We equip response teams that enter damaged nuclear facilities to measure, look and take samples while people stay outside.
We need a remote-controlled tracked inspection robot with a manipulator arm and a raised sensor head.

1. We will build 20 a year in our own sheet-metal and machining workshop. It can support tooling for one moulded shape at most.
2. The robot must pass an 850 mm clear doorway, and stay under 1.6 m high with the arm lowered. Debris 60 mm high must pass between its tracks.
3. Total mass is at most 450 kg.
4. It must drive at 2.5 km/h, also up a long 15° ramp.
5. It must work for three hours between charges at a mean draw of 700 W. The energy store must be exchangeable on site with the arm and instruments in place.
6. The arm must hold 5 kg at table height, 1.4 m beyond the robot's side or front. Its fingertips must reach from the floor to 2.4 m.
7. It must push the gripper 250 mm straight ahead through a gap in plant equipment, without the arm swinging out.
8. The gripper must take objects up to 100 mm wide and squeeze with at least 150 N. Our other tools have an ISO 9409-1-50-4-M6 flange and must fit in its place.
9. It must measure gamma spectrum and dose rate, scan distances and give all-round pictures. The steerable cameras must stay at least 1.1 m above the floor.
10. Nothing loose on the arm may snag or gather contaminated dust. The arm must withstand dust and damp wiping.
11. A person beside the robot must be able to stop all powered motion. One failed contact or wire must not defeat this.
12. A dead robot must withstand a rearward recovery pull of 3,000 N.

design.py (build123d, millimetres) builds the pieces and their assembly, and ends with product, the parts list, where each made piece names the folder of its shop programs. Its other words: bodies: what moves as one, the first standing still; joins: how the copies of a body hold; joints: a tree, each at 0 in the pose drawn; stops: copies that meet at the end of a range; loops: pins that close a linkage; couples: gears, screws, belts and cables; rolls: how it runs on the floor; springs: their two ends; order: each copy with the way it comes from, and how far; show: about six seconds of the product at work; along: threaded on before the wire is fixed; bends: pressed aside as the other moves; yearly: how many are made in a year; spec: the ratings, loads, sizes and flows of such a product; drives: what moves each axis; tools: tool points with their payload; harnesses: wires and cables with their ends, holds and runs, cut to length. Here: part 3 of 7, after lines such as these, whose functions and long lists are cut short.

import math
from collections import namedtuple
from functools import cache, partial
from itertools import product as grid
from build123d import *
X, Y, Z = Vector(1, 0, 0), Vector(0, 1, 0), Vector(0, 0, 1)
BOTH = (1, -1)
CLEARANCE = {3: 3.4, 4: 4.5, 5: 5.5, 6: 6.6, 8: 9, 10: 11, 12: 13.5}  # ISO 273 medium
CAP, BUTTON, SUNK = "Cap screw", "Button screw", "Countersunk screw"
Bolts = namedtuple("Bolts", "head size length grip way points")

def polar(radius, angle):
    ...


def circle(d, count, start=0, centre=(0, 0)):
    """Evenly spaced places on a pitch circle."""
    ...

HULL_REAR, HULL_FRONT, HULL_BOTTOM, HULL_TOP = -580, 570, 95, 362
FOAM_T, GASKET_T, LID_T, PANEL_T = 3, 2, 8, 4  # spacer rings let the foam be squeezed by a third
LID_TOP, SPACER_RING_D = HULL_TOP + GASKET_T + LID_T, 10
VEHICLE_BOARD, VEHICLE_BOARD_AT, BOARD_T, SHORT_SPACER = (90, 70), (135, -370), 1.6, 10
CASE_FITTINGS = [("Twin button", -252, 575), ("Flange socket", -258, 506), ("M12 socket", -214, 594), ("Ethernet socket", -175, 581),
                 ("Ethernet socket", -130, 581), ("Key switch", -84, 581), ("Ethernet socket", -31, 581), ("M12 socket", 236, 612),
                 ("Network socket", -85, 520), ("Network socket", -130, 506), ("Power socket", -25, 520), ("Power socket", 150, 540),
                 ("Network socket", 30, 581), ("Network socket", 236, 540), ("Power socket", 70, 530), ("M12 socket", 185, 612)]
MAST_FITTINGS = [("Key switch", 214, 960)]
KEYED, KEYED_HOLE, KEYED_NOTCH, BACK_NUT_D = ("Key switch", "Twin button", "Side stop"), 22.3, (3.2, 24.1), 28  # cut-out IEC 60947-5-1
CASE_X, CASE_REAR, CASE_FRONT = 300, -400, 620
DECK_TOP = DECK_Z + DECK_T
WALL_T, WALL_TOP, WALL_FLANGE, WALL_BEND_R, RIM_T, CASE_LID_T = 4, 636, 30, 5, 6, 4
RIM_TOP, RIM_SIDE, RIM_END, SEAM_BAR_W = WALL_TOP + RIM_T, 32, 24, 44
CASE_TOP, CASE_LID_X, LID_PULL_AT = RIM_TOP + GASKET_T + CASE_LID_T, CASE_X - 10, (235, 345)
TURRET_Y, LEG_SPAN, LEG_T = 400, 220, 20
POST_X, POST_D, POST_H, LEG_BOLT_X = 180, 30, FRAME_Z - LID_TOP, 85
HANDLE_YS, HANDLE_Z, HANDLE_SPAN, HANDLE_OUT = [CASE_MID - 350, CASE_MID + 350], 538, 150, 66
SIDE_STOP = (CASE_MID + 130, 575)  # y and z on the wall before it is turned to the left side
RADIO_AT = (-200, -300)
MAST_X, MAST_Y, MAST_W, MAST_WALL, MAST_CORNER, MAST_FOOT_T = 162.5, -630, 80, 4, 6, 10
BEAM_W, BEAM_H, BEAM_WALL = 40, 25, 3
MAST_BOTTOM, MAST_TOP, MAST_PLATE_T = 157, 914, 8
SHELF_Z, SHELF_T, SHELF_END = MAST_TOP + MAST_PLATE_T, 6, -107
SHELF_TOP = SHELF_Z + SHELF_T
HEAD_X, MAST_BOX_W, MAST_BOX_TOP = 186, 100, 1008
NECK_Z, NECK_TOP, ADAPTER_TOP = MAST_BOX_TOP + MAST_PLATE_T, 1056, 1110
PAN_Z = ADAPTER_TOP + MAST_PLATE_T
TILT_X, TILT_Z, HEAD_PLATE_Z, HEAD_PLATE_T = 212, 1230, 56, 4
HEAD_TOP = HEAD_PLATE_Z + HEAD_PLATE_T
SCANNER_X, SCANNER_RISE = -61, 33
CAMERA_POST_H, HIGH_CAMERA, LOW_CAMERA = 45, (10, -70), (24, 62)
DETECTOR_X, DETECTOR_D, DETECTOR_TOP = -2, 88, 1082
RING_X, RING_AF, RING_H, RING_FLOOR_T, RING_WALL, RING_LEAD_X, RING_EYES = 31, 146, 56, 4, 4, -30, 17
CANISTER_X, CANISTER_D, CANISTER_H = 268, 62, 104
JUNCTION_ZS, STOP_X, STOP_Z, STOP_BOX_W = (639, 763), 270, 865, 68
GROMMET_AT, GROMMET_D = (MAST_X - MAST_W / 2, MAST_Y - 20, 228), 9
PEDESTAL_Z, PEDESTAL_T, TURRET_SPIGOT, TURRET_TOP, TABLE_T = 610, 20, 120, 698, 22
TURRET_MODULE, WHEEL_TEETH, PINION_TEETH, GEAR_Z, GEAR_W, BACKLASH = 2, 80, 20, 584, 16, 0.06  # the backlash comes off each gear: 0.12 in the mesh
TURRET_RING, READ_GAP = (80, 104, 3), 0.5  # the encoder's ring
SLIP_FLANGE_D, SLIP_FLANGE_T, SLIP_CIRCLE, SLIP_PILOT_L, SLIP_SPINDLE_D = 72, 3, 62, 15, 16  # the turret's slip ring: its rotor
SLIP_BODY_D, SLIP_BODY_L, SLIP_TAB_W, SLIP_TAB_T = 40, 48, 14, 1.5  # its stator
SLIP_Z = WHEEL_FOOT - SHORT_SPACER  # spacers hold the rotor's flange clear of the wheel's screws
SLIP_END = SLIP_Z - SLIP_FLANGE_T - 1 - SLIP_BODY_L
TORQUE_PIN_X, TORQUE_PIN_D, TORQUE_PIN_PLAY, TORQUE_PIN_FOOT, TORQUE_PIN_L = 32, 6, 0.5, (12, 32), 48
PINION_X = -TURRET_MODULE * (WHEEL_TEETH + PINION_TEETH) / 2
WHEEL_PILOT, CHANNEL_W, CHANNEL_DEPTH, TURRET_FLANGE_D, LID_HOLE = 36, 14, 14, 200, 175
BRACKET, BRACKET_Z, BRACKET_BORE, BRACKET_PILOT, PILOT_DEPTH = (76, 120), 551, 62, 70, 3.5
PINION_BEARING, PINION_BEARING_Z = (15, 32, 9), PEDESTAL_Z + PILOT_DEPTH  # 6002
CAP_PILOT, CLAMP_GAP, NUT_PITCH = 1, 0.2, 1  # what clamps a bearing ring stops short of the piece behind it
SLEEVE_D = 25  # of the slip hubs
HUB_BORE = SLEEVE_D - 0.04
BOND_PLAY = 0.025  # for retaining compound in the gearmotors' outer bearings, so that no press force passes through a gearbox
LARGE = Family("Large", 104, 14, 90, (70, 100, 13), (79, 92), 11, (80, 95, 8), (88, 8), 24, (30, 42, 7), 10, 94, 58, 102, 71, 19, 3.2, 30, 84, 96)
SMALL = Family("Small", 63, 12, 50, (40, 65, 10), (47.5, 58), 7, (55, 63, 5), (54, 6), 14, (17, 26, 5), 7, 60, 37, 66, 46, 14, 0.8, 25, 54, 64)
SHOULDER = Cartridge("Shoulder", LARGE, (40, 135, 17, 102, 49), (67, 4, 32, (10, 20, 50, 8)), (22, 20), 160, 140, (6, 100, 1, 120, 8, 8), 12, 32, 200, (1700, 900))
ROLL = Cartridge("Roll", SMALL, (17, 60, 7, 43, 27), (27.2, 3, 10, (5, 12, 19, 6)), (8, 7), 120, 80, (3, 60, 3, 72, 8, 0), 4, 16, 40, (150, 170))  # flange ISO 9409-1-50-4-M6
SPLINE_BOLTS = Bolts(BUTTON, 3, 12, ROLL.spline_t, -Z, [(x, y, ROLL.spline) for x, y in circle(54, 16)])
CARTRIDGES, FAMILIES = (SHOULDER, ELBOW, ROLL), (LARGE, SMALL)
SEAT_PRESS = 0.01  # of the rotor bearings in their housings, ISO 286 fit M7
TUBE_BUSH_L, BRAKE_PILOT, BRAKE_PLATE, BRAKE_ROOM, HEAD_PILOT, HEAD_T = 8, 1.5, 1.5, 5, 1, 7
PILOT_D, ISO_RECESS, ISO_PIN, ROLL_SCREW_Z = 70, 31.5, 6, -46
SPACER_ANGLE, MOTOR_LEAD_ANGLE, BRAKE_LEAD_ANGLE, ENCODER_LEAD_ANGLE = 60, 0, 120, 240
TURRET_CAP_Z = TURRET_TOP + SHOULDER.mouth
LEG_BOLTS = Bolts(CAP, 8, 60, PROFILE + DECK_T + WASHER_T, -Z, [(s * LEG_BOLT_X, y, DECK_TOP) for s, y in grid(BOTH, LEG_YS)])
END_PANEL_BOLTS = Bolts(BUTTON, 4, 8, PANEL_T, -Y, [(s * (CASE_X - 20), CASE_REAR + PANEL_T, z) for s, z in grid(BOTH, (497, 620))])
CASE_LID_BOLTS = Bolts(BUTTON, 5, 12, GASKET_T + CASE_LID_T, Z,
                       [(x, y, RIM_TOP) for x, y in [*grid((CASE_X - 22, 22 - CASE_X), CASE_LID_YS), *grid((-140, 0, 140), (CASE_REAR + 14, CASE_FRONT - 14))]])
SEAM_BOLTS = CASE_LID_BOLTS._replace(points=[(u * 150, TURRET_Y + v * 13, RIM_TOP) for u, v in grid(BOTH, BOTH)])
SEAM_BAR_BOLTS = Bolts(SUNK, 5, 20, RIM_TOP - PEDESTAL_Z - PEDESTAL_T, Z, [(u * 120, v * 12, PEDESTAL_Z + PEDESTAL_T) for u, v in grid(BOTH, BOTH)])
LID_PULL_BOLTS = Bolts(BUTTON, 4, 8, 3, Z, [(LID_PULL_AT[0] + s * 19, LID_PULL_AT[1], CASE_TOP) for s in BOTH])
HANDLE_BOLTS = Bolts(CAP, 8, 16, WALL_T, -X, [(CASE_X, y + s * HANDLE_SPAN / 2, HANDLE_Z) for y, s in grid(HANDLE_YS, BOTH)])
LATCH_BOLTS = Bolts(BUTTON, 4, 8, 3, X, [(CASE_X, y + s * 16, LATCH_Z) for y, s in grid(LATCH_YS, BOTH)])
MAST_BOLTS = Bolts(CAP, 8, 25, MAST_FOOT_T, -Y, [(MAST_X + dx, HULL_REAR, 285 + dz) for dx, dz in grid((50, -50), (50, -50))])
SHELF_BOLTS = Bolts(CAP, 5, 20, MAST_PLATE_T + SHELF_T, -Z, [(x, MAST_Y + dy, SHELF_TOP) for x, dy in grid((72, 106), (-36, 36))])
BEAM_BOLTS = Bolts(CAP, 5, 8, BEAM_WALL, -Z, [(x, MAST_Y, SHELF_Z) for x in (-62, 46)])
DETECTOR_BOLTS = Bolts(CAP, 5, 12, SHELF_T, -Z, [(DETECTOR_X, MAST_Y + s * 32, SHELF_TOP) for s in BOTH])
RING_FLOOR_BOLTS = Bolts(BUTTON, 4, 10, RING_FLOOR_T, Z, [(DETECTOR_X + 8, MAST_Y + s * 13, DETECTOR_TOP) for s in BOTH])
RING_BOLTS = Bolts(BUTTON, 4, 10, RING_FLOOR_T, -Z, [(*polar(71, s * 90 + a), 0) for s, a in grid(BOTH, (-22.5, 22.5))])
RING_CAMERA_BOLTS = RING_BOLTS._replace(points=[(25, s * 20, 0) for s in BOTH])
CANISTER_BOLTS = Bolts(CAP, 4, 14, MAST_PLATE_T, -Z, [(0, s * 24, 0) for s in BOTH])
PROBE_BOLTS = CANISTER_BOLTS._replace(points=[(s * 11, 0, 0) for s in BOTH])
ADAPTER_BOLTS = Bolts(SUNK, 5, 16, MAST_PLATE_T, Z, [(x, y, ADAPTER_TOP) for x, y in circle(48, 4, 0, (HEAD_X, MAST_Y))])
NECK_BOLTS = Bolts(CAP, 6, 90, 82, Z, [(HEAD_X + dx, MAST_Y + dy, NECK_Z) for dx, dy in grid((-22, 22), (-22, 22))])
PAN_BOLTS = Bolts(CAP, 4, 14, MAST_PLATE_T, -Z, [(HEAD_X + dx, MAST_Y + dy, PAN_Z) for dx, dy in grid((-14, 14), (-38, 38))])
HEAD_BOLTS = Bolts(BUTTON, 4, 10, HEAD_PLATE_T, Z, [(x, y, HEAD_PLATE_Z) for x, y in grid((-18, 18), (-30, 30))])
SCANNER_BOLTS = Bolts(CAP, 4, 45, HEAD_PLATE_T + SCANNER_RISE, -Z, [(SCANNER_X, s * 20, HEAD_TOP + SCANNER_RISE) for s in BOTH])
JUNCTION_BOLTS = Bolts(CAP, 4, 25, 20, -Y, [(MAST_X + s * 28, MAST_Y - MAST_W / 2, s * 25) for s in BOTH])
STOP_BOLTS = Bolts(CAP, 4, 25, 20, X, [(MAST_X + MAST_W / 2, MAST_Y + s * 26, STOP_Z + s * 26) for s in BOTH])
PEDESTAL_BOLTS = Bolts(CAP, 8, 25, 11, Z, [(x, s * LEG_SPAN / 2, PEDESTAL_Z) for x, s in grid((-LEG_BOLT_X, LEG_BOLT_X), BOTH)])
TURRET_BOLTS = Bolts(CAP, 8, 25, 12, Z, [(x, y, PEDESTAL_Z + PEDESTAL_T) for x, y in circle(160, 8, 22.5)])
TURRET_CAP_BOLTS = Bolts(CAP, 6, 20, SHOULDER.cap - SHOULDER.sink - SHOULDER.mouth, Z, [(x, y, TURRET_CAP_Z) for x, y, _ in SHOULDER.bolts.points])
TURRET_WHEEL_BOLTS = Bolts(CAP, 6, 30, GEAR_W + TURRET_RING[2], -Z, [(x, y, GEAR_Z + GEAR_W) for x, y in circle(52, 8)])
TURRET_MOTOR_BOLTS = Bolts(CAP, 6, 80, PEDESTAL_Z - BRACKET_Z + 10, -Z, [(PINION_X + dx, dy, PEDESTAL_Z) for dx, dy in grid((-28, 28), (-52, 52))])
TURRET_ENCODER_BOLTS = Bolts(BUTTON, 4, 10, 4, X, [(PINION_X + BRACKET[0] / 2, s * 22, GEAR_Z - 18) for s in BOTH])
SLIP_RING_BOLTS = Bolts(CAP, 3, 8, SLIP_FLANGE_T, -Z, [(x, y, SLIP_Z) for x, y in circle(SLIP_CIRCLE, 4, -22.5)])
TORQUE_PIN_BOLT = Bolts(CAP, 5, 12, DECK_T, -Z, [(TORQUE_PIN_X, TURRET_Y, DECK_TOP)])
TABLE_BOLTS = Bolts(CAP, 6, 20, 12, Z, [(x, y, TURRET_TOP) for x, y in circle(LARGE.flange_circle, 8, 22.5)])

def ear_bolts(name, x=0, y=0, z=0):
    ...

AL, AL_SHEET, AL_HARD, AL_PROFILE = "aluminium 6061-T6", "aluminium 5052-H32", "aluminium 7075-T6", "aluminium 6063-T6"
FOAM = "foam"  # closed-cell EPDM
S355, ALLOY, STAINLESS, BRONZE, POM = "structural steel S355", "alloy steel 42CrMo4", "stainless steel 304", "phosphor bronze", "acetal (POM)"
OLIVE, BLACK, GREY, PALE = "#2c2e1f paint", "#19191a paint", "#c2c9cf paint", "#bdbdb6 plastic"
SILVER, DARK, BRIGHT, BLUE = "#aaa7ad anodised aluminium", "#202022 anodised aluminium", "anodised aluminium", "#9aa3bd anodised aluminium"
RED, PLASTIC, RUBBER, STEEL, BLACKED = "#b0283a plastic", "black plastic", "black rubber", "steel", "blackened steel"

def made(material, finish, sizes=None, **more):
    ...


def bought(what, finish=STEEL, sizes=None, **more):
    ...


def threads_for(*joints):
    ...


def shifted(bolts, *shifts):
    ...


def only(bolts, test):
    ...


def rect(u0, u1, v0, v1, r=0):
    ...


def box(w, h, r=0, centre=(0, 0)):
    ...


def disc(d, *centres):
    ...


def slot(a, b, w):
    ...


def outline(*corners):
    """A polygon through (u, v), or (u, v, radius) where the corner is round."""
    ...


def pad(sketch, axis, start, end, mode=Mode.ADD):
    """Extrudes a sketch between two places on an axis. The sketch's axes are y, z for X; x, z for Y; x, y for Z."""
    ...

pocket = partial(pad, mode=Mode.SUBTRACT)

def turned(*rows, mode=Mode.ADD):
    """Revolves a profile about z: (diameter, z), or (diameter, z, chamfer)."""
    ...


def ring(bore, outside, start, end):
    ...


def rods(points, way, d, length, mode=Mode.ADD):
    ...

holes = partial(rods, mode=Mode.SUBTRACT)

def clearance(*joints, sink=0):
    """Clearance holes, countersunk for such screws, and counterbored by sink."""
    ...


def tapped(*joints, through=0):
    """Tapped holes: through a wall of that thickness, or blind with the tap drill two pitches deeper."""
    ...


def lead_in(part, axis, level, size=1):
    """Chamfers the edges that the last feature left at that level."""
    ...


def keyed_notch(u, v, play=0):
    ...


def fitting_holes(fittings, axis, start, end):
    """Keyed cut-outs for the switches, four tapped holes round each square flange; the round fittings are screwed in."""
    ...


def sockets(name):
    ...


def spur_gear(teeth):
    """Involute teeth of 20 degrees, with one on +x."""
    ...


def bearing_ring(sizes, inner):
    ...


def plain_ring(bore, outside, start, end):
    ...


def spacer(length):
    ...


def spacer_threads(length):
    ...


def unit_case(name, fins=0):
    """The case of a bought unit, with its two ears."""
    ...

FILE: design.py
@made(AL_SHEET, GREY)
def make_case_wall():
    rear, front, tip = CASE_REAR + PANEL_T, CASE_FRONT - PANEL_T, CASE_X - WALL_FLANGE
    with BuildPart() as part:
        pad(outline((tip, rear), (CASE_X, rear, WALL_BEND_R + WALL_T), (CASE_X, front, WALL_BEND_R + WALL_T), (tip, front), (tip, front - WALL_T),
                    (CASE_X - WALL_T, front - WALL_T, WALL_BEND_R), (CASE_X - WALL_T, rear + WALL_T, WALL_BEND_R), (tip, rear + WALL_T)), Z, DECK_TOP, WALL_TOP)
        tapped(only(END_PANEL_BOLTS, lambda p: p.X > 0), through=front - rear)
        tapped(LATCH_BOLTS, through=WALL_T)
        clearance(HANDLE_BOLTS)
    return part.part


@made(AL_SHEET, GREY)
def make_stop_wall():  # the left wall, with the side stop's cut-out
    with BuildPart() as part:
        add(make_case_wall())
        pocket(disc(KEYED_HOLE, SIDE_STOP) + keyed_notch(*SIDE_STOP), X, CASE_X - WALL_T, CASE_X)
    return part.part


def end_panel(fittings):  # bedded on the walls in polyurethane sealant, which also fills its seams to deck and rim
    with BuildPart() as part:
        pad(rect(2 - CASE_X, CASE_X - 2, DECK_TOP + 0.2, WALL_TOP - 0.2, 2), Y, CASE_REAR, CASE_REAR + PANEL_T)
        clearance(END_PANEL_BOLTS)
        fitting_holes(fittings, Y, CASE_REAR, CASE_REAR + PANEL_T)
    return part.part


@made(AL_SHEET, BLACK)
def make_socket_panel():
    return end_panel(CASE_FITTINGS)


@made(AL_SHEET, GREY)
def make_front_panel():
    return end_panel([])


def rim_opening():
    return rect(RIM_SIDE - CASE_X, CASE_X - RIM_SIDE, CASE_REAR + RIM_END, CASE_FRONT - RIM_END, 8)


@made(AL_SHEET, GREY)
def make_case_rim():
    with BuildPart() as part:
        pad(rect(-CASE_X, CASE_X, CASE_REAR, CASE_FRONT, 4), Z, WALL_TOP, RIM_TOP)
        pocket(rim_opening(), Z, WALL_TOP, RIM_TOP)
        tapped(CASE_LID_BOLTS, through=RIM_T)
    return part.part


@made(AL, "aluminium")
def make_seam_bar():  # carries the gasket under the lids' seam, from the turret's flange to the rim
    foot = PEDESTAL_Z + PEDESTAL_T
    with BuildPart() as part:
        pad(rect(0, CASE_X - RIM_SIDE - 0.5, -SEAM_BAR_W / 2, SEAM_BAR_W / 2) - disc(TURRET_FLANGE_D + 0.4), Z, foot, RIM_TOP)
        clearance(only(SEAM_BAR_BOLTS, lambda p: p.X > 0))
        tapped(only(shifted(SEAM_BOLTS, -Y * TURRET_Y), lambda p: p.X > 0), through=RIM_TOP - foot)
    return part.part


@made(FOAM, RUBBER)
def make_case_gasket():  # one piece, on rim, seam bars and turret flange
    with BuildPart() as part:
        pad(rect(-CASE_LID_X, CASE_LID_X, CASE_REAR + 2, CASE_FRONT - 2, 3) - rim_opening(), Z, RIM_TOP, RIM_TOP + FOAM_T)
        pad(box(2 * CASE_LID_X, SEAM_BAR_W, centre=(0, TURRET_Y)) + disc(TURRET_FLANGE_D, (0, TURRET_Y)), Z, RIM_TOP, RIM_TOP + FOAM_T)
        pocket(disc(LID_HOLE, (0, TURRET_Y)), Z, RIM_TOP, RIM_TOP + FOAM_T)
        holes(CASE_LID_BOLTS.points + SEAM_BOLTS.points, Z, SPACER_RING_D, FOAM_T)
    return part.part


def case_lid(start, end):  # it parts at the turret, so that it comes off under the arm
    pad(rect(-CASE_LID_X, CASE_LID_X, start, end, 3), Z, CASE_TOP - CASE_LID_T, CASE_TOP)
    pocket(disc(LID_HOLE, (0, TURRET_Y)), Z, CASE_TOP - CASE_LID_T, CASE_TOP)
    clearance(*[only(b, lambda p: start < p.Y < end) for b in (CASE_LID_BOLTS, SEAM_BOLTS)])


@made(AL_SHEET, GREY)
def make_case_lid():
    with BuildPart() as part:
        case_lid(CASE_REAR + 2, TURRET_Y - 0.4)
        tapped(ear_bolts("Radio", *RADIO_AT, CASE_TOP), LID_PULL_BOLTS, through=CASE_LID_T)
    return part.part


@made(AL_SHEET, GREY)
def make_front_lid():
    with BuildPart() as part:
        case_lid(TURRET_Y + 0.4, CASE_FRONT - 2)
    return part.part


@bought("ledge handle 48 mm, PA6", PALE, grams=8)
def make_lid_pull():
    x, y = LID_PULL_AT
    with BuildPart() as part:
        pad(box(48, 14, 3, (x, y)), Z, CASE_TOP, CASE_TOP + LID_PULL_BOLTS.grip)
        pad(outline((y - 7, CASE_TOP), (y - 3, CASE_TOP), (y - 3, CASE_TOP + 12, 3), (y - 20, CASE_TOP + 12), (y - 20, CASE_TOP + 9), (y - 7, CASE_TOP + 9)), X, x - 14, x + 14)
        clearance(LID_PULL_BOLTS)
    return part.part


HANDLE_FEET = HANDLE_BOLTS._replace(points=[(0, s * HANDLE_SPAN / 2, 0) for s in BOTH])


@bought("bow handle 150 x 75, aluminium, M8", BLACK, grams=190, threads=threads_for(HANDLE_FEET))
def make_handle():
    half = HANDLE_SPAN / 2
    with BuildPart() as part:
        with BuildLine():
            FilletPolyline((0, -half), (HANDLE_OUT, -half), (HANDLE_OUT, half), (0, half), radius=28)
        with BuildSketch(Plane.YZ):
            with Locations((-half, 0)):
                Circle(10)
        sweep()
        tapped(HANDLE_FEET)
    return part.part


@bought("toggle latch 100 mm, stainless", "stainless steel", grams=110)
def make_latch():
    with BuildPart() as part:
        pad(box(44, 26, 3), X, 0, 3)
        pad(outline((3, 12), (30, 12, 4), (37, -20), (40, -92, 2), (32, -92, 2), (22, -24), (3, -12)), Y, -9, 9)
        pocket(disc(CLEARANCE[4], (16, 0), (-16, 0)), X, 0, 3)
    return part.part


@bought("fanless computer 12 V 45 W with CAN, Ethernet and a video capture card", DARK, grams=3600)
def make_computer():
    with BuildPart() as part:
        unit_case("Computer", fins=10)
    return part.part


@bought("DC converter 24 V to 12 V 200 W, with enable input, undervoltage cut-off and fused outputs", "aluminium", grams=800)
def make_converter():
    with BuildPart() as part:
        unit_case("Converter", fins=8)
    return part.part


@bought("Ethernet switch, 10 ports with PoE, 12 V 8 W", "#33507a paint", grams=600)
def make_ethernet_switch():
    with BuildPart() as part:
        unit_case("Ethernet switch")
    return part.part


@bought("inertial measuring unit, USB, 5 V 0.5 W", "#d8701e paint", grams=60)
def make_inertial_unit():
    with BuildPart() as part:
        unit_case("Inertial unit")
    return part.part


@bought("terminal and fuse block 24 V, two feeds, fuses 12, 12, 7.5 and 3 A, with CAN and video terminals", "#777a7d plastic", grams=220)
def make_fuse_block():
    with BuildPart() as part:
        unit_case("Fuse block")
    return part.part


@bought("mesh radio with rod antenna, PoE 8 W", PLASTIC, grams=650)
def make_radio():
    with BuildPart() as part:
        unit_case("Radio")
        pad(disc(14, (-30, 36)), X, 40, 62)
        pad(disc(7, (-30, 36)), X, 62, 142)
    return part.part


@bought("personal dosimeter with its own cell", "#d9b93a plastic", grams=110)
def make_dosimeter():
    with BuildPart() as part:
        pad(box(66, 50, 8), Z, 0, 22)
        chamfer(part.edges().group_by(Axis.Z)[-1], 3)
    return part.part


# ================================================================ mast
def square_tube(width, x, start, end):
    pad(box(width, width, MAST_CORNER, (x, MAST_Y)), Z, start, end)
    pocket(box(width - 2 * MAST_WALL, width - 2 * MAST_WALL, MAST_CORNER - MAST_WALL, (x, MAST_Y)), Z, start, end)


@made(AL, BLACK)
def make_mast_column():
    with BuildPart() as part:
        square_tube(MAST_W, MAST_X, MAST_BOTTOM, MAST_TOP)
        tapped(shifted(JUNCTION_BOLTS, *[Z * z for z in JUNCTION_ZS]), STOP_BOLTS, through=MAST_WALL)
        holes([GROMMET_AT], X, GROMMET_D, MAST_WALL)
    return part.part

@bought("cable grommet 5 x 9, EPDM", RUBBER, material="rubber EPDM", grams=0.5)
def make_grommet():
    with BuildPart() as part:
        turned((5, 2), (14, 2, 1), (14, 0), (GROMMET_D, 0), (GROMMET_D, -MAST_WALL), (10.5, -MAST_WALL), (8, -MAST_WALL - 2), (5, -MAST_WALL - 2))
    return part.part


@made(AL, BLACK)
def make_mast_foot():
    with BuildPart() as part:
        pad(rect(MAST_X - 62, MAST_X + 62, 215, 355, 6), Y, HULL_REAR - MAST_FOOT_T, HULL_REAR)
        clearance(MAST_BOLTS)
    return part.part


@made(AL, BLACK)
def make_mast_plate():
    with BuildPart() as part:
        pad(rect(60, CANISTER_X + 30, MAST_Y - 56, MAST_Y + 56, 8), Z, MAST_TOP, SHELF_Z)
        pocket(disc(40, (MAST_X + 8, MAST_Y)), Z, MAST_TOP, SHELF_Z)
        pocket(disc(13, (CANISTER_X, MAST_Y)), Z, MAST_TOP, SHELF_Z)
        clearance(SHELF_BOLTS, *[shifted(b, Vector(CANISTER_X, MAST_Y, SHELF_Z)) for b in (CANISTER_BOLTS, PROBE_BOLTS)])
    return part.part


@made(AL, BLACK)
def make_mast_box():
    with BuildPart() as part:
        square_tube(MAST_BOX_W, HEAD_X, SHELF_Z, MAST_BOX_TOP)
        fitting_holes(MAST_FITTINGS, Y, MAST_Y - MAST_BOX_W / 2, MAST_Y)
    return part.part


@made(AL, BLACK)
def make_mast_cap():
    with BuildPart() as part:
        pad(box(MAST_BOX_W, MAST_BOX_W, 6, (HEAD_X, MAST_Y)), Z, MAST_BOX_TOP, NECK_Z)
        pocket(disc(44, (HEAD_X, MAST_Y)), Z, MAST_BOX_TOP, NECK_Z)  # under the neck: the way to the key switch's nut
        tapped(NECK_BOLTS, through=MAST_PLATE_T)
    return part.part


def neck_block(width, start, end):
    pad(box(width, 60, 4, (HEAD_X, MAST_Y)), Z, start, end)
    pocket(disc(36, (HEAD_X, MAST_Y)), Z, start, end)
    clearance(NECK_BOLTS, sink=12)


@made(AL, DARK)
def make_mast_neck():
    with BuildPart() as part:
        neck_block(74, NECK_Z, NECK_TOP)
    return part.part


@made(AL, BRIGHT)
def make_head_adapter():
    with BuildPart() as part:
        neck_block(62, NECK_TOP, ADAPTER_TOP)
        tapped(ADAPTER_BOLTS)
    return part.part


@made(AL, BRIGHT)
def make_pan_plate():
    with BuildPart() as part:
        pad(rect(RING_X + RING_AF / 2 + 3, HEAD_X + 31, MAST_Y - 45, MAST_Y + 45, 6), Z, ADAPTER_TOP, PAN_Z)
        clearance(ADAPTER_BOLTS, PAN_BOLTS)
    return part.part


@made(AL, BRIGHT)
def make_shelf():
    with BuildPart() as part:
        pad(rect(SHELF_END, HEAD_X - MAST_BOX_W / 2 - 6, MAST_Y - 56, MAST_Y + 56, 4), Z, SHELF_Z, SHELF_TOP)
        clearance(SHELF_BOLTS, DETECTOR_BOLTS)
        tapped(BEAM_BOLTS, through=SHELF_T)
    return part.part


@made(AL, BRIGHT)
def make_shelf_beam():
    with BuildPart() as part:
        pad(box(BEAM_W, BEAM_H, centre=(MAST_Y, SHELF_Z - BEAM_H / 2)), X, -76, 59)
        pocket(box(BEAM_W - 2 * BEAM_WALL, BEAM_H - 2 * BEAM_WALL, centre=(MAST_Y, SHELF_Z - BEAM_H / 2)), X, -76, 59)
        clearance(BEAM_BOLTS, sink=BEAM_H)
    return part.part


@bought("gamma scintillation detector NaI 3 x 2 inch, PoE 2 W", "aluminium", grams=1700, threads=threads_for(DETECTOR_BOLTS, RING_FLOOR_BOLTS))
def make_gamma_detector():
    with BuildPart() as part:
        pad(disc(DETECTOR_D, (DETECTOR_X, MAST_Y)), Z, SHELF_TOP, SHELF_TOP + 60)
        pad(disc(DETECTOR_D - 2, (DETECTOR_X, MAST_Y)), Z, SHELF_TOP + 60, DETECTOR_TOP - 8)
        chamfer(part.edges().group_by(Axis.Z)[-1], 2)
        pad(disc(44, (DETECTOR_X + 8, MAST_Y)), Z, DETECTOR_TOP - 8, DETECTOR_TOP)
        tapped(DETECTOR_BOLTS, RING_FLOOR_BOLTS)
        sockets("Gamma detector")
    return part.part


@bought("sensor hub with video encoder, PoE 20 W, 12 V outputs", BLACK, grams=420, threads=threads_for(SHELF_BOLTS))
def make_sensor_hub():
    with BuildPart() as part:
        pad(rect(57, 130, MAST_Y - 48, MAST_Y + 48, 3), Z, SHELF_TOP, SHELF_TOP + 58)
        tapped(SHELF_BOLTS)
        sockets("Sensor hub")
    return part.part


def octagon(across, r=4):
    return outline(*[(x, y, r) for x, y in circle(across / math.cos(math.pi / 8), 8, 22.5)])


def ring_windows(width, height):
    """Two panes in each face, with a bar between them."""
    with Locations((0, 0, RING_H / 2)), PolarLocations(RING_AF / 2, 8), GridLocations(0, RING_EYES, 1, 2):
        Box(4 * RING_WALL, width, height, mode=Mode.SUBTRACT)


@made(AL, BRIGHT)
def make_ring_floor():
    with BuildPart() as part:
        pad(octagon(RING_AF - 2), Z, -RING_FLOOR_T, 0)
        clearance(RING_BOLTS, RING_CAMERA_BOLTS, shifted(RING_FLOOR_BOLTS, -Vector(RING_X, MAST_Y, DETECTOR_TOP + RING_FLOOR_T)))
    return part.part


@made("ASA", RED)
def make_ring_housing():
    with BuildPart() as part:
        pad(octagon(RING_AF), Z, 0, RING_H)
        chamfer(part.edges().group_by(Axis.Z)[-1], 2)
        pocket(octagon(RING_AF - 2 * RING_WALL), Z, 0, RING_H - RING_WALL)
        rods(RING_BOLTS.points, Z, 12, RING_H - RING_WALL)
        holes(RING_BOLTS.points, Z, 5, 8)  # for heat-set inserts M4
        ring_windows(14, 18)
        with Locations((0, 0, RING_H - 12)), PolarLocations(RING_AF / 2, 8):
            Box(2, 3, 3, mode=Mode.SUBTRACT)
        pocket(disc(GROMMET_D, (RING_LEAD_X, 0)), Z, RING_H - RING_WALL, RING_H)
    return part.part


@made("ASA", RED)
def make_ring_cap():
    with BuildPart() as part:
        turned((0, 0), (46, 0), (46, 4, 1), (0, 4))
    return part.part


@made("acrylic", "#2e3030 plastic")
def make_ring_window():
    with BuildPart() as part:
        pad(box(38, 26, 2), Z, -2, 0)
    return part.part


@bought("panoramic camera module, 8 pairs of lenses, 12 V 6 W", PLASTIC, grams=380, threads=threads_for(RING_CAMERA_BOLTS))
def make_ring_camera():
    with BuildPart() as part:
        pad(box(40, 60, 5, (15, 0)), Z, 0, 8)
        pad(octagon(104), Z, 8, RING_H - RING_WALL - 4)
        for x, y in circle(2, 8):
            with Locations(Plane((0, 0, RING_H / 2), x_dir=(-y, x, 0), z_dir=(x, y, 0))), GridLocations(RING_EYES, 0, 2, 1):
                Cylinder(6, 62, align=(Align.CENTER, Align.CENTER, Align.MIN))
        tapped(RING_CAMERA_BOLTS)
    return part.part


@bought("INSERT M4x6", "brass")
def make_insert():
    return plain_ring(4, 5, -6, 0)


@made("ASA", RED)
def make_canister():
    with BuildPart() as part:
        turned((CANISTER_D - 6, 0), (CANISTER_D, 0), (CANISTER_D, CANISTER_H, 2), (0, CANISTER_H), (0, CANISTER_H - 3), (CANISTER_D - 6, CANISTER_H - 3))
        rods(CANISTER_BOLTS.points, Z, 11, CANISTER_H - 3)
        holes(CANISTER_BOLTS.points, Z, 5, 8)  # for heat-set inserts M4
    return part.part


@bought("Geiger dose rate probe 12 V 1 W", "aluminium", grams=160, threads=threads_for(PROBE_BOLTS))
def make_dose_probe():
    with BuildPart() as part:
        turned((0, 0), (34, 0), (34, 92, 2), (0, 92))
        tapped(PROBE_BOLTS)
    return part.part


@bought("Ethernet access point in a sealed box 74 x 66, PoE 4 W", "#a3a3a0 plastic", grams=190)
def make_access_point():
    face = MAST_Y - MAST_W / 2
    with BuildPart() as part:
        pad(box(74, 66, 4, (MAST_X, 0)), Y, face - 25, face)
        pad(disc(22, (face - 13, -8)), X, MAST_X - 50, MAST_X - 37)
        sockets("Access point")
        clearance(JUNCTION_BOLTS, sink=6)
    return part.part


@bought("M12 cable socket with sealing cap, in an adhesive clip", "nickel", grams=45)
def make_spare_socket():  # for a further probe; z = 0 where its cable leaves
    with BuildPart() as part:
        turned((0, 0), (14, 0, 1), (14, 14), (19, 14, 1), (19, 42, 1), (15, 42), (15, 48), (18, 48, 1), (18, 65, 4), (0, 65))
        pad(rect(-8, 8, 0, 12), Z, 14, 28)
    return part.part


STOP_BUTTON = "emergency stop button in a yellow box, two contacts, entries and terminals for two cables, 24 V 3 A"


@bought(STOP_BUTTON, "#d9bd2a plastic", grams=190)
def make_stop_box():
    with BuildPart() as part:
        pad(box(STOP_BOX_W, STOP_BOX_W, 5, (MAST_Y, STOP_Z)), X, MAST_X + MAST_W / 2, STOP_X)
        clearance(STOP_BOLTS, sink=50)
    return part.part


@bought(STOP_BUTTON, "#c02034 plastic", grams=40)
def make_stop_button():
    with BuildPart() as part:
        turned((0, 0), (30, 0), (30, 22), (42, 22), (42, 39, 5), (0, 39))
    return part.part


PAN_TILT = "pan and tilt actuator 24 V 30 W, 12 N m, two servo motors with strain wave gears, brakes and encoders"


@bought(PAN_TILT, "#8d8c88 paint", grams=600, threads=threads_for(PAN_BOLTS))
def make_pan_base():
    with BuildPart() as part:
        pad(box(60, 88, 8, (HEAD_X, MAST_Y)), Z, PAN_Z, PAN_Z + 12)
        pad(disc(66, (HEAD_X, MAST_Y)), Z, PAN_Z + 12, PAN_Z + 38)
        pocket(disc(40.1, (HEAD_X, MAST_Y)), Z, PAN_Z + 18, PAN_Z + 38)
        tapped(PAN_BOLTS)
    return part.part


@bought(PAN_TILT, "#23231f paint", grams=1000)
def make_pan_body():
    with BuildPart() as part:
        pad(disc(40, (HEAD_X, MAST_Y)), Z, PAN_Z + 18, PAN_Z + 39)
        pad(box(70, 70, 6, (HEAD_X + 8, MAST_Y)), Z, PAN_Z + 39, TILT_Z - 37)
        pad(box(72, 76, 8, (TILT_X, TILT_Z)), Y, MAST_Y - 56, MAST_Y + 40)
        pocket(disc(30.1, (TILT_X, TILT_Z)), Y, MAST_Y + 20, MAST_Y + 40)
        pocket(disc(7, *circle(82, 4, 45, (TILT_X, TILT_Z))), Y, MAST_Y - 56, MAST_Y - 53)
        pad(disc(22, (TILT_X, TILT_Z - 16)), Y, MAST_Y - 58, MAST_Y - 56)
        pad(disc(24, *[(MAST_Y - 42, TILT_Z + s * 15) for s in BOTH]), X, TILT_X - 58, TILT_X - 36)
    return part.part


@bought(PAN_TILT, "aluminium", grams=200, threads=threads_for(HEAD_BOLTS))
def make_tilt_bracket():
    with BuildPart() as part:
        pad(disc(30), Y, 20, 41)
        pad(outline((-20, -20, 12), (20, -20, 12), (30, HEAD_PLATE_Z), (-30, HEAD_PLATE_Z)), Y, 41, 47)
        pad(rect(-30, 30, -56, 47), Z, HEAD_PLATE_Z - 6, HEAD_PLATE_Z)
        tapped(HEAD_BOLTS, through=6)
    return part.part


@made(AL, BRIGHT)
def make_head_plate():
    with BuildPart() as part:
        pad(rect(-118, 46, -90, 90, 4), Z, HEAD_PLATE_Z, HEAD_TOP)
        clearance(HEAD_BOLTS, SCANNER_BOLTS)
        pocket(disc(CLEARANCE[6], HIGH_CAMERA, LOW_CAMERA), Z, HEAD_PLATE_Z, HEAD_TOP)
    return part.part


@made(AL, BRIGHT)
def make_scanner_riser():
    with BuildPart() as part:
        pad(box(44, 56, 4, (SCANNER_X, 0)), Z, HEAD_TOP, HEAD_TOP + SCANNER_RISE)
        clearance(SCANNER_BOLTS)
    return part.part


@made(AL, BRIGHT)
def make_camera_post():
    with BuildPart() as part:
        turned((CLEARANCE[6], 0), (22, 0, 0.5), (22, CAMERA_POST_H, 0.5), (CLEARANCE[6], CAMERA_POST_H))
    return part.part


SCANNER = "laser scanner 270 degrees 30 m, with PoE splitter, 8 W"


@bought(SCANNER, PLASTIC, grams=190, threads=threads_for(SCANNER_BOLTS))
def make_laser_scanner():
    foot = HEAD_TOP + SCANNER_RISE
    with BuildPart() as part:
        pad(box(60, 60, 5, (SCANNER_X, 0)), Z, foot, foot + 38)
        pad(disc(50, (SCANNER_X, 0)), Z, foot + 38, foot + 72)
        tapped(SCANNER_BOLTS)
    return part.part


@bought(SCANNER, "#e8683c plastic", grams=20)
def make_scanner_top():
    with BuildPart() as part:
        turned((0, 72), (55, 72), (55, 87, 3), (0, 87))
    return part.part


CAMERA_BOLT = Bolts(CAP, 6, 10, HEAD_PLATE_T, -Z, [(0, 0, 0)])


def camera():
    with BuildPart() as part:
        pad(disc(20), Z, 0, 6)
        pad(box(34, 34, 5, (0, 22)), X, -20, 10)
        pad(disc(30, (0, 22)), X, 10, 24)
        pocket(disc(22, (0, 22)), X, 22, 24)
        tapped(CAMERA_BOLT)
    return part.part


@bought("camera with lens and foot, 12 V 2 W", PLASTIC, grams=120, threads=threads_for(CAMERA_BOLT))
def make_head_camera():
    return camera()


@bought("network camera with lens and foot, PoE 3 W", PLASTIC, grams=130, threads=threads_for(CAMERA_BOLT))
def make_network_camera():
    return camera()


# ================================================================ joint cartridges
def strain_wave(j):
    return f"strain wave gear set CSG size {j.size}, ratio {j.ratio}:1"


def frameless(j):
    return f"frameless servo motor 24 V {j.watts} W, {j.family.stator_d} x {j.stator_l}"


def crossed_roller(f):
    return "crossed roller bearing {} x {} x {}".format(*f.roller)


def ball_bearing(f):
    return "BEARING 6803" if f is SMALL else "ball bearing 6806, 30 x 42 x 7"


def spring_brake(f):
    return f"spring brake 24 V 6 W, {f.brake_nm} N m, with friction plate, splined hub and encoder seat"


def dual_encoder(f):
    return f"absolute magnetic encoder with two rings, for a {f.ball[0]} mm shaft, 3.3 V"


def by_family(large, small):
    return lambda f: large if f is LARGE else small


PILOT_ROWS = [(PILOT_D - 0.12, 3, 0.5), (PILOT_D - 0.12, 0)]


def hub_rows(j):
    """The outside of an output hub, from its face past seal and bearing to the end of the ring nut's thread."""
    f = j.family
    seat, relief, step = f.roller[0], f.roller[0] - 1.4 * NUT_PITCH, j.bearing + 1
    shoulder = [(d, step) for d in sorted({f.seal[0] - 1, f.abutments[0]}, reverse=True)]
    return [(f.flange_d, 0, 0.5), (f.flange_d, -f.flange_t, 0.5), (f.seal[0], -f.flange_t), (f.seal[0], step + 1), *shoulder, (f.abutments[0], j.bearing),
            (seat, j.bearing), (seat, j.nut + 1), (relief, j.nut + 1), (relief, j.nut - 1), (seat, j.nut - 1), (seat, j.hub_end, 0.8)]


@made(lambda j: AL_HARD if j is ROLL else ALLOY, lambda j: DARK if j is ROLL else BLACKED, CARTRIDGES)
def make_output_hub(j):
    f = j.family
    bore, spigot, end = j.tube_bore, j.boss_bore - 0.02, j.hub_end - j.boss_t
    pilot = [(bore, 3, 1), *PILOT_ROWS] if f is LARGE else [(bore, -6, 1), (ISO_RECESS, -6), (ISO_RECESS, 0, 0.5)]
    with BuildPart() as part:
        turned(*pilot, *hub_rows(j), (spigot, j.hub_end), (spigot, end, 0.3), (j.tube + 0.03, end, 0.3), (j.tube + 0.03, j.nut), (bore, j.nut))
        tapped(Bolts(CAP, 6, 8 if f is LARGE else 7, 0, Z, [(x, y, 0) for x, y in j.flange_holes]), j.boss_bolts)
        if j is ROLL:
            holes([(f.flange_circle / 2, 0, 0)], -Z, ISO_PIN - 0.02, 7)
    return part.part


def ring_nut_blank(f, bore):
    outside, height = f.nut
    with BuildPart() as part:
        turned((bore, 0), (f.abutments[0], 0), (f.abutments[0], -0.5), (outside, -0.5, 0.5), (outside, -height, 0.5), (bore, -height))
    return part.part


@made(ALLOY, BLACKED, FAMILIES)
def make_ring_nut(f):  # clamps the crossed roller's inner ring
    with BuildPart() as part:
        add(ring_nut_blank(f, f.roller[0]))
        holes([(x, y, -f.nut[1]) for x, y in circle((f.roller[0] + f.nut[0]) / 2, 4)], Z, 3.2, 4)  # for a face spanner
    return part.part


def cap_ring(j):
    """Centres on the crossed roller's outer ring and clamps it; the seal lies against its lip."""
    f = j.family
    rim, lip = j.bearing - CAP_PILOT, j.cap - f.seal[2]
    turned((f.abutments[1], j.bearing), (f.roller[1], j.bearing), (f.roller[1], rim, 0.3), (j.od, rim, 0.5), (j.od, j.cap, 0.5), (f.seal[1], j.cap, 0.5),
           (f.seal[1], lip), (f.abutments[1], lip))


@made(AL, lambda j: DARK if j is SHOULDER else SILVER, CARTRIDGES)
def make_bearing_cap(j):
    with BuildPart() as part:
        cap_ring(j)
        clearance(j.bolts, j.mount_bolts, sink=j.cap - j.mouth)
    return part.part


@made(AL, lambda j: DARK if j is SHOULDER else SILVER, CARTRIDGES)
def make_gear_housing(j):
    f = j.family
    room, end, step = j.cup_d + 4, j.shield + 3, j.hub_end + (-1 if j is ROLL else 1.5)
    with BuildPart() as part:
        turned((j.od, end, 0.5), (j.od, j.mouth, 0.5), (f.roller[1], j.mouth, 0.3), (f.roller[1], j.nut), (f.abutments[1], j.nut),
               (f.abutments[1], step), (room, step), (room, j.spline), (j.spline_d, j.spline), (j.spline_d, end, 0.5))
        clearance(j.bolts, j.mount_bolts)
        if j is ROLL:
            tapped(SPLINE_BOLTS, *[Bolts(BUTTON, 4, 8, 0, way, [tuple(way * j.od / 2 + Z * ROLL_SCREW_Z)]) for way in (X, Y, -X, -Y)])
    return part.part


@made(AL, lambda j: DARK if j is SHOULDER else SILVER, CARTRIDGES)
def make_end_shield(j):
    f = j.family
    rim, spigot, lip, seat = j.shield + (3 if j is ROLL else 2.7), j.motor - 2, f.ball[1] - 3, f.ball[1] - SEAT_PRESS
    clamping = [(lip, j.shield - 1), (j.cup_d + 2, j.shield - 1), (j.cup_d + 2, j.shield), (j.spline_d, j.shield)]
    over_heads = [(lip, j.shield - 2), (j.spline_d, j.shield - 2)]
    with BuildPart() as part:
        turned((j.spline_d, rim, 0.5), (j.od, rim, 0.5), (j.od, j.motor, 0.5), (f.stator_d - 0.03, j.motor), (f.stator_d - 0.03, spigot, 0.5),
               (seat, spigot, 0.3), (seat, spigot + f.ball[2]), (lip, spigot + f.ball[2]), *(over_heads if j is ROLL else clamping))
        clearance(j.bolts, j.mount_bolts)
    return part.part


def spacer_places(f):
    return circle(f.spacer_circle, 3, SPACER_ANGLE)


def lead_radius(f):
    return f.stator_d / 2 - 3.5


def brake_spigot(f):
    return f.ball[0] + 18


def head_bolts(f):
    """They hold the encoder's head in the recess on the brake's back."""
    return Bolts(BUTTON, 3, 12, HEAD_PILOT + HEAD_T, -Z, [(x, y, HEAD_PILOT - f.brake_t) for x, y in circle(f.brake_d - 12, 3, SPACER_ANGLE)])


def brake_spline(f, play=0):
    """Twelve straight splines. Their root is wider than the encoder's rings, so that the brake comes off over these."""
    root = f.ball[0] + 8 + play
    with BuildSketch() as sketch:
        Circle(root / 2)
        with PolarLocations(root / 2, 12):
            Rectangle(2, 3 + play / 2)
    return sketch.sketch


@made(AL, lambda j: DARK if j is SHOULDER else SILVER, CARTRIDGES)
def make_motor_housing(j):
    f = j.family
    floor, lip, seat = j.wall - f.ball[2] - 0.3, f.ball[1] - 3, f.ball[1] - SEAT_PRESS
    with BuildPart() as part:
        turned((f.stator_d, j.motor, 0.5), (j.od, j.motor, 0.5), (j.od, j.seat, 0.5), (f.body_d - 0.05, j.seat), (f.body_d - 0.05, j.brake, 1),
               (brake_spigot(f), j.brake, 0.3), (brake_spigot(f), j.brake + BRAKE_PILOT), (lip, j.brake + BRAKE_PILOT), (lip, floor), (seat, floor), (seat, j.wall, 0.3), (f.stator_d, j.wall))
        tapped(j.bolts, through=f.plate_t)
        clearance(j.mount_bolts)
        pocket(disc(3, *spacer_places(f)), Z, j.brake, j.wall)  # M3
        pocket(disc(6.5, polar(lead_radius(f), MOTOR_LEAD_ANGLE)), Z, j.brake, j.wall)
    return part.part


@made(ALLOY, BLACKED, CARTRIDGES)
def make_rotor_shaft(j):  # bearings, magnet rotor and wave generator are each pressed to a shoulder, and the brake's hub to the rear bearing
    d, bore, end, collar = j.family.ball[0], j.tube + 1, j.encoder - 3, j.stator - j.stator_l
    with BuildPart() as part:
        turned((bore, end + TUBE_BUSH_L), (j.tube + 2, end + TUBE_BUSH_L), (j.tube + 2, end, 0.3), (d, end, 0.4), (d, j.wall), (d + 2.5, j.wall), (d + 2.5, j.wall + 1),
               (d + 6, j.wall + 1), (d + 6, collar), (d + 2.5, collar), (d + 2.5, j.motor - 2), (d, j.motor - 2), (d, j.shield),
               (j.generator_seat, j.shield), (j.generator_seat, j.spline, 0.4), (bore, j.spline))
    return part.part


@bought(lambda j: f"dry bush ISO 3547 {j.tube} x {j.tube + 2} x {TUBE_BUSH_L}, PTFE on bronze", "bronze", CARTRIDGES, grams=lambda j: round(0.2 * (j.tube + 1), 1))
def make_tube_bush(j):  # in the rotor shaft: it centres the cable tube's free end, under the output encoder's ring
    return plain_ring(j.tube + 0.04, j.tube + 2, j.encoder - 3, j.encoder - 3 + TUBE_BUSH_L)


@made(STAINLESS, "stainless steel", CARTRIDGES)
def make_cable_tube(j):
    return plain_ring(j.tube_bore, j.tube, j.encoder - HEAD_T, j.nut)


@bought(strain_wave, STEEL, CARTRIDGES, grams=lambda j: 0.5 * j.grams[0])
def make_circular_spline(j):
    with BuildPart() as part:
        ring(j.cup_d + 0.2, j.spline_d, j.shield, j.spline)
        clearance(*([SPLINE_BOLTS] if j is ROLL else [j.bolts, j.mount_bolts]))
    return part.part


@bought(strain_wave, STEEL, CARTRIDGES, grams=lambda j: 0.12 * j.grams[0])
def make_flexspline(j):
    top = j.hub_end
    with BuildPart() as part:
        turned((j.boss_bore, top), (j.boss_d, top), (j.boss_d, top - 0.5), (j.cup_d, top - 0.5), (j.cup_d, j.shield), (j.cup_d - 1.2, j.shield),
               (j.cup_d - 1.2, top - 1.3), (j.boss_d, top - 1.3), (j.boss_d, top - j.boss_t), (j.boss_bore, top - j.boss_t))
        clearance(j.boss_bolts)
    return part.part


@bought(strain_wave, STEEL, CARTRIDGES, grams=lambda j: 0.38 * j.grams[0])
def make_wave_generator(j):  # ordered with a plain bore
    return plain_ring(j.generator_seat - 0.02, j.cup_d - 1.4, j.shield, j.spline)


@bought(frameless, "copper", CARTRIDGES, grams=lambda j: 0.7 * j.grams[1])
def make_stator(j):
    return plain_ring(j.family.rotor_d + 1, j.family.stator_d - 0.04, j.stator - j.stator_l, j.stator)


@bought(frameless, STEEL, CARTRIDGES, grams=lambda j: 0.3 * j.grams[1])
def make_rotor(j):
    return plain_ring(j.family.ball[0] + 2.48, j.family.rotor_d, j.stator - j.stator_l, j.stator)


@bought(crossed_roller, STEEL, FAMILIES, grams=by_family(140, 60))
def make_output_bearing_inner(f):
    return bearing_ring(f.roller, True)


@bought(crossed_roller, STEEL, FAMILIES, grams=by_family(210, 100))
def make_output_bearing_outer(f):
    return bearing_ring(f.roller, False)


@bought(ball_bearing, STEEL, FAMILIES, grams=by_family(10, 3))
def make_rotor_bearing_inner(f):
    return bearing_ring(f.ball, True)


@bought(ball_bearing, STEEL, FAMILIES, grams=by_family(16, 5))
def make_rotor_bearing_outer(f):
    return bearing_ring(f.ball, False)


@bought(lambda f: "lip seal {} x {} x {}, NBR".format(*f.seal), RUBBER, FAMILIES, grams=by_family(25, 6))
def make_lip_seal(f):
    return plain_ring(*f.seal[:2], -f.seal[2], 0)


@bought(spring_brake, BLACKED, FAMILIES, grams=by_family(360, 110), threads=lambda f: threads_for(head_bolts(f)))
def make_brake(f):  # shut round its disc, with the air gap that its maker sets
    bore, seat = f.ball[0] + 8, f.brake_d - 4
    with BuildPart() as part:
        turned((bore + 3, BRAKE_PILOT - 0.3), (brake_spigot(f) - 0.03, BRAKE_PILOT - 0.3), (brake_spigot(f) - 0.03, 0), (f.brake_d, 0), (f.brake_d, -f.brake_t), (seat, -f.brake_t),
               (seat, HEAD_PILOT - f.brake_t), (bore, HEAD_PILOT - f.brake_t), (bore, -BRAKE_ROOM), (f.brake_d - 5, -BRAKE_ROOM), (f.brake_d - 5, -BRAKE_PLATE), (bore + 3, -BRAKE_PLATE))
        tapped(head_bolts(f))
        for x, y in spacer_places(f):
            inward = (f.brake_d + 1) / f.spacer_circle
            pad(slot((x * inward, y * inward), (x, y), 8), Z, -2, 0)
        pocket(disc(CLEARANCE[3], *spacer_places(f)), Z, -2, 0)
    return part.part


@bought(spring_brake, "#6b5a44 plastic", FAMILIES, grams=by_family(40, 12))
def make_brake_disc(f):  # floats on the hub's splines
    with BuildPart() as part:
        pad(disc(f.brake_d - 6) - brake_spline(f, play=0.1), Z, 0.1 - BRAKE_ROOM, -BRAKE_PLATE - 0.1)
    return part.part


@bought(spring_brake, STEEL, FAMILIES, grams=by_family(20, 12))
def make_brake_hub(f):  # its neck lies against the rear bearing's inner ring
    with BuildPart() as part:
        pad(brake_spline(f), Z, 0.4 - BRAKE_ROOM, 0)
        pad(disc(f.ball[0] + 2.5), Z, 0, 4)
        pocket(disc(f.ball[0] - 0.02), Z, -BRAKE_ROOM, 4)
    return part.part


@bought(dual_encoder, "green plastic", FAMILIES, grams=by_family(18, 8))
def make_encoder_head(f):
    with BuildPart() as part:
        ring(f.ball[0] + 8, f.brake_d - 4.03, -HEAD_T, HEAD_PILOT)
        clearance(shifted(head_bolts(f), Z * f.brake_t))
    return part.part


@bought(dual_encoder, STEEL, FAMILIES, grams=by_family(10, 5))
def make_motor_encoder_ring(f):
    return plain_ring(f.ball[0] + 0.04, f.ball[0] + 7, -3, -0.6)


@bought(lambda j: dual_encoder(j.family), STEEL, CARTRIDGES, grams=lambda j: by_family(14, 7)(j.family))
def make_output_encoder_ring(j):
    return plain_ring(j.tube + 0.04, j.family.ball[0] + 7, -HEAD_T, -4)


@bought(lambda f: f"hexagon spacer M3 x {f.spacer}, male and female", "brass", FAMILIES, grams=5, threads=lambda f: spacer_threads(f.spacer))
def make_board_spacer(f):
    return spacer(f.spacer)


@made("FR4", "green plastic", FAMILIES)
def make_servo_board(f):
    with BuildPart() as part:
        ring(f.board_bore, f.board_d, 0, BOARD_T)
        pocket(disc(3.2, *spacer_places(f)), Z, 0, BOARD_T)
        pocket(disc(16, *circle(f.board_d, 3)), Z, 0, BOARD_T)  # notches for the leads
    return part.part


@made("FR4", "green plastic")
def make_wrist_servo_board():  # the small board, with a fuse that suits the slip ring
    return make_servo_board(SMALL)


# ================================================================ turret
@made(AL, "aluminium")
def make_pedestal_leg():
    with BuildPart() as part:
        pad(rect(-105, 105, DECK_TOP, PEDESTAL_Z), Y, -LEG_T / 2, LEG_T / 2)
        pocket(rect(-55, 55, DECK_TOP + 20, PEDESTAL_Z - 30, 15), Y, -LEG_T / 2, LEG_T / 2)
        tapped(*[b._replace(points=[(s * LEG_BOLT_X, 0, b.points[0][2]) for s in BOTH]) for b in (LEG_BOLTS, PEDESTAL_BOLTS)])
    return part.part


@made(AL, "aluminium")
def make_pedestal_plate():  # its bores for turret and pinion set the gears' centres
    top, pinion, seat = PEDESTAL_Z + PEDESTAL_T, (PINION_X, 0), PINION_BEARING_Z + PINION_BEARING[2]
    with BuildPart() as part:
        pad(box(280, LEG_SPAN + LEG_T + 4, 8), Z, PEDESTAL_Z, top)
        pocket(disc(TURRET_SPIGOT), Z, PEDESTAL_Z, top)  # H7
        pocket(disc(BRACKET_PILOT, pinion), Z, PEDESTAL_Z, PINION_BEARING_Z)
        pocket(disc(PINION_BEARING[1] - SEAT_PRESS, pinion), Z, PINION_BEARING_Z, seat)
        lead_in(part, Axis.Z, PINION_BEARING_Z, 0.5)
        pocket(disc(PINION_BEARING[1] - 4, pinion), Z, seat, seat + 2)
        clearance(PEDESTAL_BOLTS, sink=10)
        tapped(TURRET_BOLTS, through=PEDESTAL_T)
        tapped(TURRET_MOTOR_BOLTS, SEAM_BAR_BOLTS)
    return part.part


@made(AL, "aluminium")
def make_motor_bracket():  # hangs the gearmotor under the pedestal plate, centred at both ends
    pinion = (PINION_X, 0)
    with BuildPart() as part:
        pad(box(*BRACKET, 6, pinion), Z, BRACKET_Z, PEDESTAL_Z)
        pad(disc(BRACKET_PILOT - 0.04, pinion), Z, PEDESTAL_Z, PEDESTAL_Z + 3)
        pocket(disc(BRACKET_BORE, pinion), Z, BRACKET_Z, BRACKET_Z + 5)
        pocket(disc(BRACKET_BORE + 1, pinion), Z, BRACKET_Z + 5, PEDESTAL_Z + 3)
        pocket(disc(TURRET_MODULE * (WHEEL_TEETH + 2) + 3) + rect(PINION_X + 15, 0, -33, 33, 8), Z, GEAR_Z - 6, PEDESTAL_Z + 3)  # room for the wheel
        clearance(TURRET_MOTOR_BOLTS)
        tapped(TURRET_ENCODER_BOLTS)
    return part.part


@bought("BEARING 6002")
def make_pinion_bearing_inner():
    return bearing_ring(PINION_BEARING, True)


@bought("BEARING 6002")
def make_pinion_bearing_outer():
    return bearing_ring(PINION_BEARING, False)


@made(AL, DARK)
def make_turret_housing():  # the lids' gasket lies on its flange
    foot, seat, bore = PEDESTAL_Z + PEDESTAL_T, TURRET_TOP + SHOULDER.nut, LARGE.abutments[1]
    with BuildPart() as part:
        turned((bore, foot - 10), (TURRET_SPIGOT - 0.05, foot - 10, 1), (TURRET_SPIGOT - 0.05, foot), (TURRET_FLANGE_D, foot), (TURRET_FLANGE_D, RIM_TOP, 0.5),
               (SHOULDER.od, RIM_TOP), (SHOULDER.od, TURRET_CAP_Z, 0.5), (LARGE.roller[1], TURRET_CAP_Z, 0.5), (LARGE.roller[1], seat), (bore, seat))
        clearance(TURRET_BOLTS)
        tapped(TURRET_CAP_BOLTS)
    return part.part


@made(AL, DARK)
def make_turret_bearing_cap():
    with BuildPart() as part:
        cap_ring(SHOULDER)
        clearance(SHOULDER.bolts, sink=SHOULDER.sink)
    return part.part


@made(ALLOY, BLACKED)
def make_turret_shaft():
    face = GEAR_Z + GEAR_W - TURRET_TOP
    with BuildPart() as part:
        turned((20, 3, 1), *PILOT_ROWS, *hub_rows(SHOULDER), (66, SHOULDER.hub_end), (66, face, 0.5), (WHEEL_PILOT - 0.03, face), (WHEEL_PILOT - 0.03, face - 8, 0.5), (20, face - 8, 1))
        tapped(*[shifted(b, -Z * TURRET_TOP) for b in (TABLE_BOLTS, TURRET_WHEEL_BOLTS)])
    return part.part


def wheel_blank(outside):
    """The spigot under it centres the encoder's ring."""
    spigot, foot = TURRET_RING[0] - 0.04, -TURRET_RING[2]
    with BuildPart() as part:
        turned((WHEEL_PILOT, foot), (spigot, foot, 0.3), (spigot, 0), (outside, 0), (outside, GEAR_W), (WHEEL_PILOT, GEAR_W))
    return part.part


@made(ALLOY, BLACKED)
def make_turret_wheel():
    with BuildPart() as part:
        add(wheel_blank(TURRET_RING[1]))
        pad(spur_gear(WHEEL_TEETH) - disc(TURRET_RING[0]), Z, 0, GEAR_W)
        clearance(shifted(TURRET_WHEEL_BOLTS, -Z * GEAR_Z))
        tapped(shifted(SLIP_RING_BOLTS, Z * (SHORT_SPACER - GEAR_Z))._replace(length=6, grip=0))  # for the spacers' studs
    return part.part


@made(ALLOY, BLACKED)
def make_turret_pinion():
    with BuildPart() as part:
        pad(spur_gear(PINION_TEETH), Z, -2, GEAR_W + 2)
        pocket(disc(HUB_BORE), Z, -2, GEAR_W + 2)
    return part.part


TURRET_MOTOR = "servo gearmotor 24 V 120 W, 40 N m at the output, planetary and bevel gearbox 300:1, CAN drive, brake, encoder"

@bought(TURRET_MOTOR, BLACK, grams=2900)
def make_turret_gearmotor():
    axis = (PINION_X, 0)
    with BuildPart() as part:
        pad(box(*BRACKET, 6, axis), Z, PEDESTAL_Z - TURRET_MOTOR_BOLTS.grip, BRACKET_Z)
        pad(box(BRACKET[0], BRACKET[0], 6, axis), Z, DECK_TOP + 4, BRACKET_Z)
        pad(disc(BRACKET_BORE - 0.02, axis), Z, BRACKET_Z, BRACKET_Z + 3)
        pad(disc(56, (0, DECK_TOP + 36)), X, PINION_X - 160, PINION_X - BRACKET[0] / 2)
        pocket(disc(16.1, axis), Z, DECK_TOP + 30, BRACKET_Z + 3)
        clearance(TURRET_MOTOR_BOLTS)
        sockets("Turret gearmotor")
    return part.part


@bought(TURRET_MOTOR, grams=120)
def make_turret_motor_shaft():  # ordered with a journal f6, which slides into the outer bearing
    foot, step, (journal, _, width) = DECK_TOP + 30.2 - GEAR_Z, PINION_BEARING_Z - GEAR_Z, PINION_BEARING
    with BuildPart() as part:
        turned((0, foot), (16, foot), (16, step - 0.5), (journal - BOND_PLAY, step - 0.5), (journal - BOND_PLAY, step + width, 0.5), (0, step + width))
        pad(rect(0, 10, -2.5, 2.5), Z, -26, -4)  # DIN 6885 key 5 x 5
    return part.part


def slip_hub(bore, outside, body, sleeve):
    with BuildPart() as part:
        turned((bore + 0.02, -body), (outside, -body, 1), (outside, 0), (SLEEVE_D, 0), (SLEEVE_D, sleeve, 0.5), (bore + 0.02, sleeve))
        pocket(rect(0, bore / 2 + 2.3, -2.5, 2.5), Z, -body, sleeve)
    return part.part


@bought("slip hub, torque limiter 60 N m, bore 16", grams=330)
def make_turret_slip_hub():
    return slip_hub(16, 58, 27, GEAR_W + 4)


TURRET_ENCODER = "absolute magnetic ring encoder, 80 mm bore, read head with slotted ears, 5 V"


@bought(TURRET_ENCODER, grams=60)
def make_turret_encoder_ring():
    return plain_ring(*TURRET_RING[:2], -TURRET_RING[2], 0)


@bought(TURRET_ENCODER, PLASTIC, grams=25)
def make_turret_encoder_head():  # on the motor bracket; its gap is set with a feeler gauge on the bench
    (face, ear, z), _ = TURRET_ENCODER_BOLTS.points
    with BuildPart() as part:
        pad(box(2 * ear + 12, 16, 3, (0, z)), X, face, face + TURRET_ENCODER_BOLTS.grip)
        pad(rect(-10, 10, z - 8, GEAR_Z - TURRET_RING[2] - READ_GAP, 1), X, face, -TURRET_RING[0] / 2)
        for s in BOTH:
            pocket(slot((s * ear, z - 1), (s * ear, z + 1), CLEARANCE[4]), X, face, face + TURRET_ENCODER_BOLTS.grip)
    return part.part


TURRET_SLIP_RING = "slip ring with rotor flange and torque tab, 8 ways: 4 x 15 A, and 4 x 2 A gold on gold for CAN and video, leads to length"


@bought(TURRET_SLIP_RING, "aluminium", grams=100)
def make_turret_slip_ring_rotor():  # centred in the wheel's bore; its leads go up the hollow shaft and turn with it
    pilot, top, under = WHEEL_PILOT - 0.1, SLIP_Z + SLIP_PILOT_L, SLIP_Z - SLIP_FLANGE_T
    with BuildPart() as part:
        turned((0, top), (pilot, top, 1), (pilot, SLIP_Z), (SLIP_FLANGE_D, SLIP_Z), (SLIP_FLANGE_D, under), (SLIP_SPINDLE_D, under),
               (SLIP_SPINDLE_D, SLIP_END + 4.2), (0, SLIP_END + 4.2))
        clearance(SLIP_RING_BOLTS)
    return part.part


@bought(TURRET_SLIP_RING, DARK, grams=120)
def make_turret_slip_ring_stator():  # rides on the rotor's own bearings; its slotted tab only keeps it from turning
    top, tip = SLIP_END + SLIP_BODY_L, TORQUE_PIN_X + TORQUE_PIN_D
    with BuildPart() as part:
        pad(disc(SLIP_BODY_D), Z, SLIP_END, top)
        pad(rect(0, tip, -SLIP_TAB_W / 2, SLIP_TAB_W / 2, 2), Z, SLIP_END, SLIP_END + SLIP_TAB_T)
        pocket(slot((TORQUE_PIN_X - 2, 0), (tip, 0), TORQUE_PIN_D + TORQUE_PIN_PLAY), Z, SLIP_END, SLIP_END + SLIP_TAB_T)
        pocket(disc(SLIP_SPINDLE_D + 0.1), Z, SLIP_END + 4, top)
    return part.part


def torque_pin_blank():
    foot, step = TORQUE_PIN_FOOT
    with BuildPart() as part:
        turned((0, 0), (foot, 0, 0.5), (foot, step, 0.5), (TORQUE_PIN_D, step), (TORQUE_PIN_D, TORQUE_PIN_L, 1.5), (0, TORQUE_PIN_L))
    return part.part


@made("stainless steel 303", "stainless steel")
def make_torque_pin():  # stands on the deck; the slip ring's tab drops over its tip as the turret is lowered
    with BuildPart() as part:
        add(torque_pin_blank())
        tapped(TORQUE_PIN_BOLT._replace(points=[(0, 0, 0)]))
    return part.part
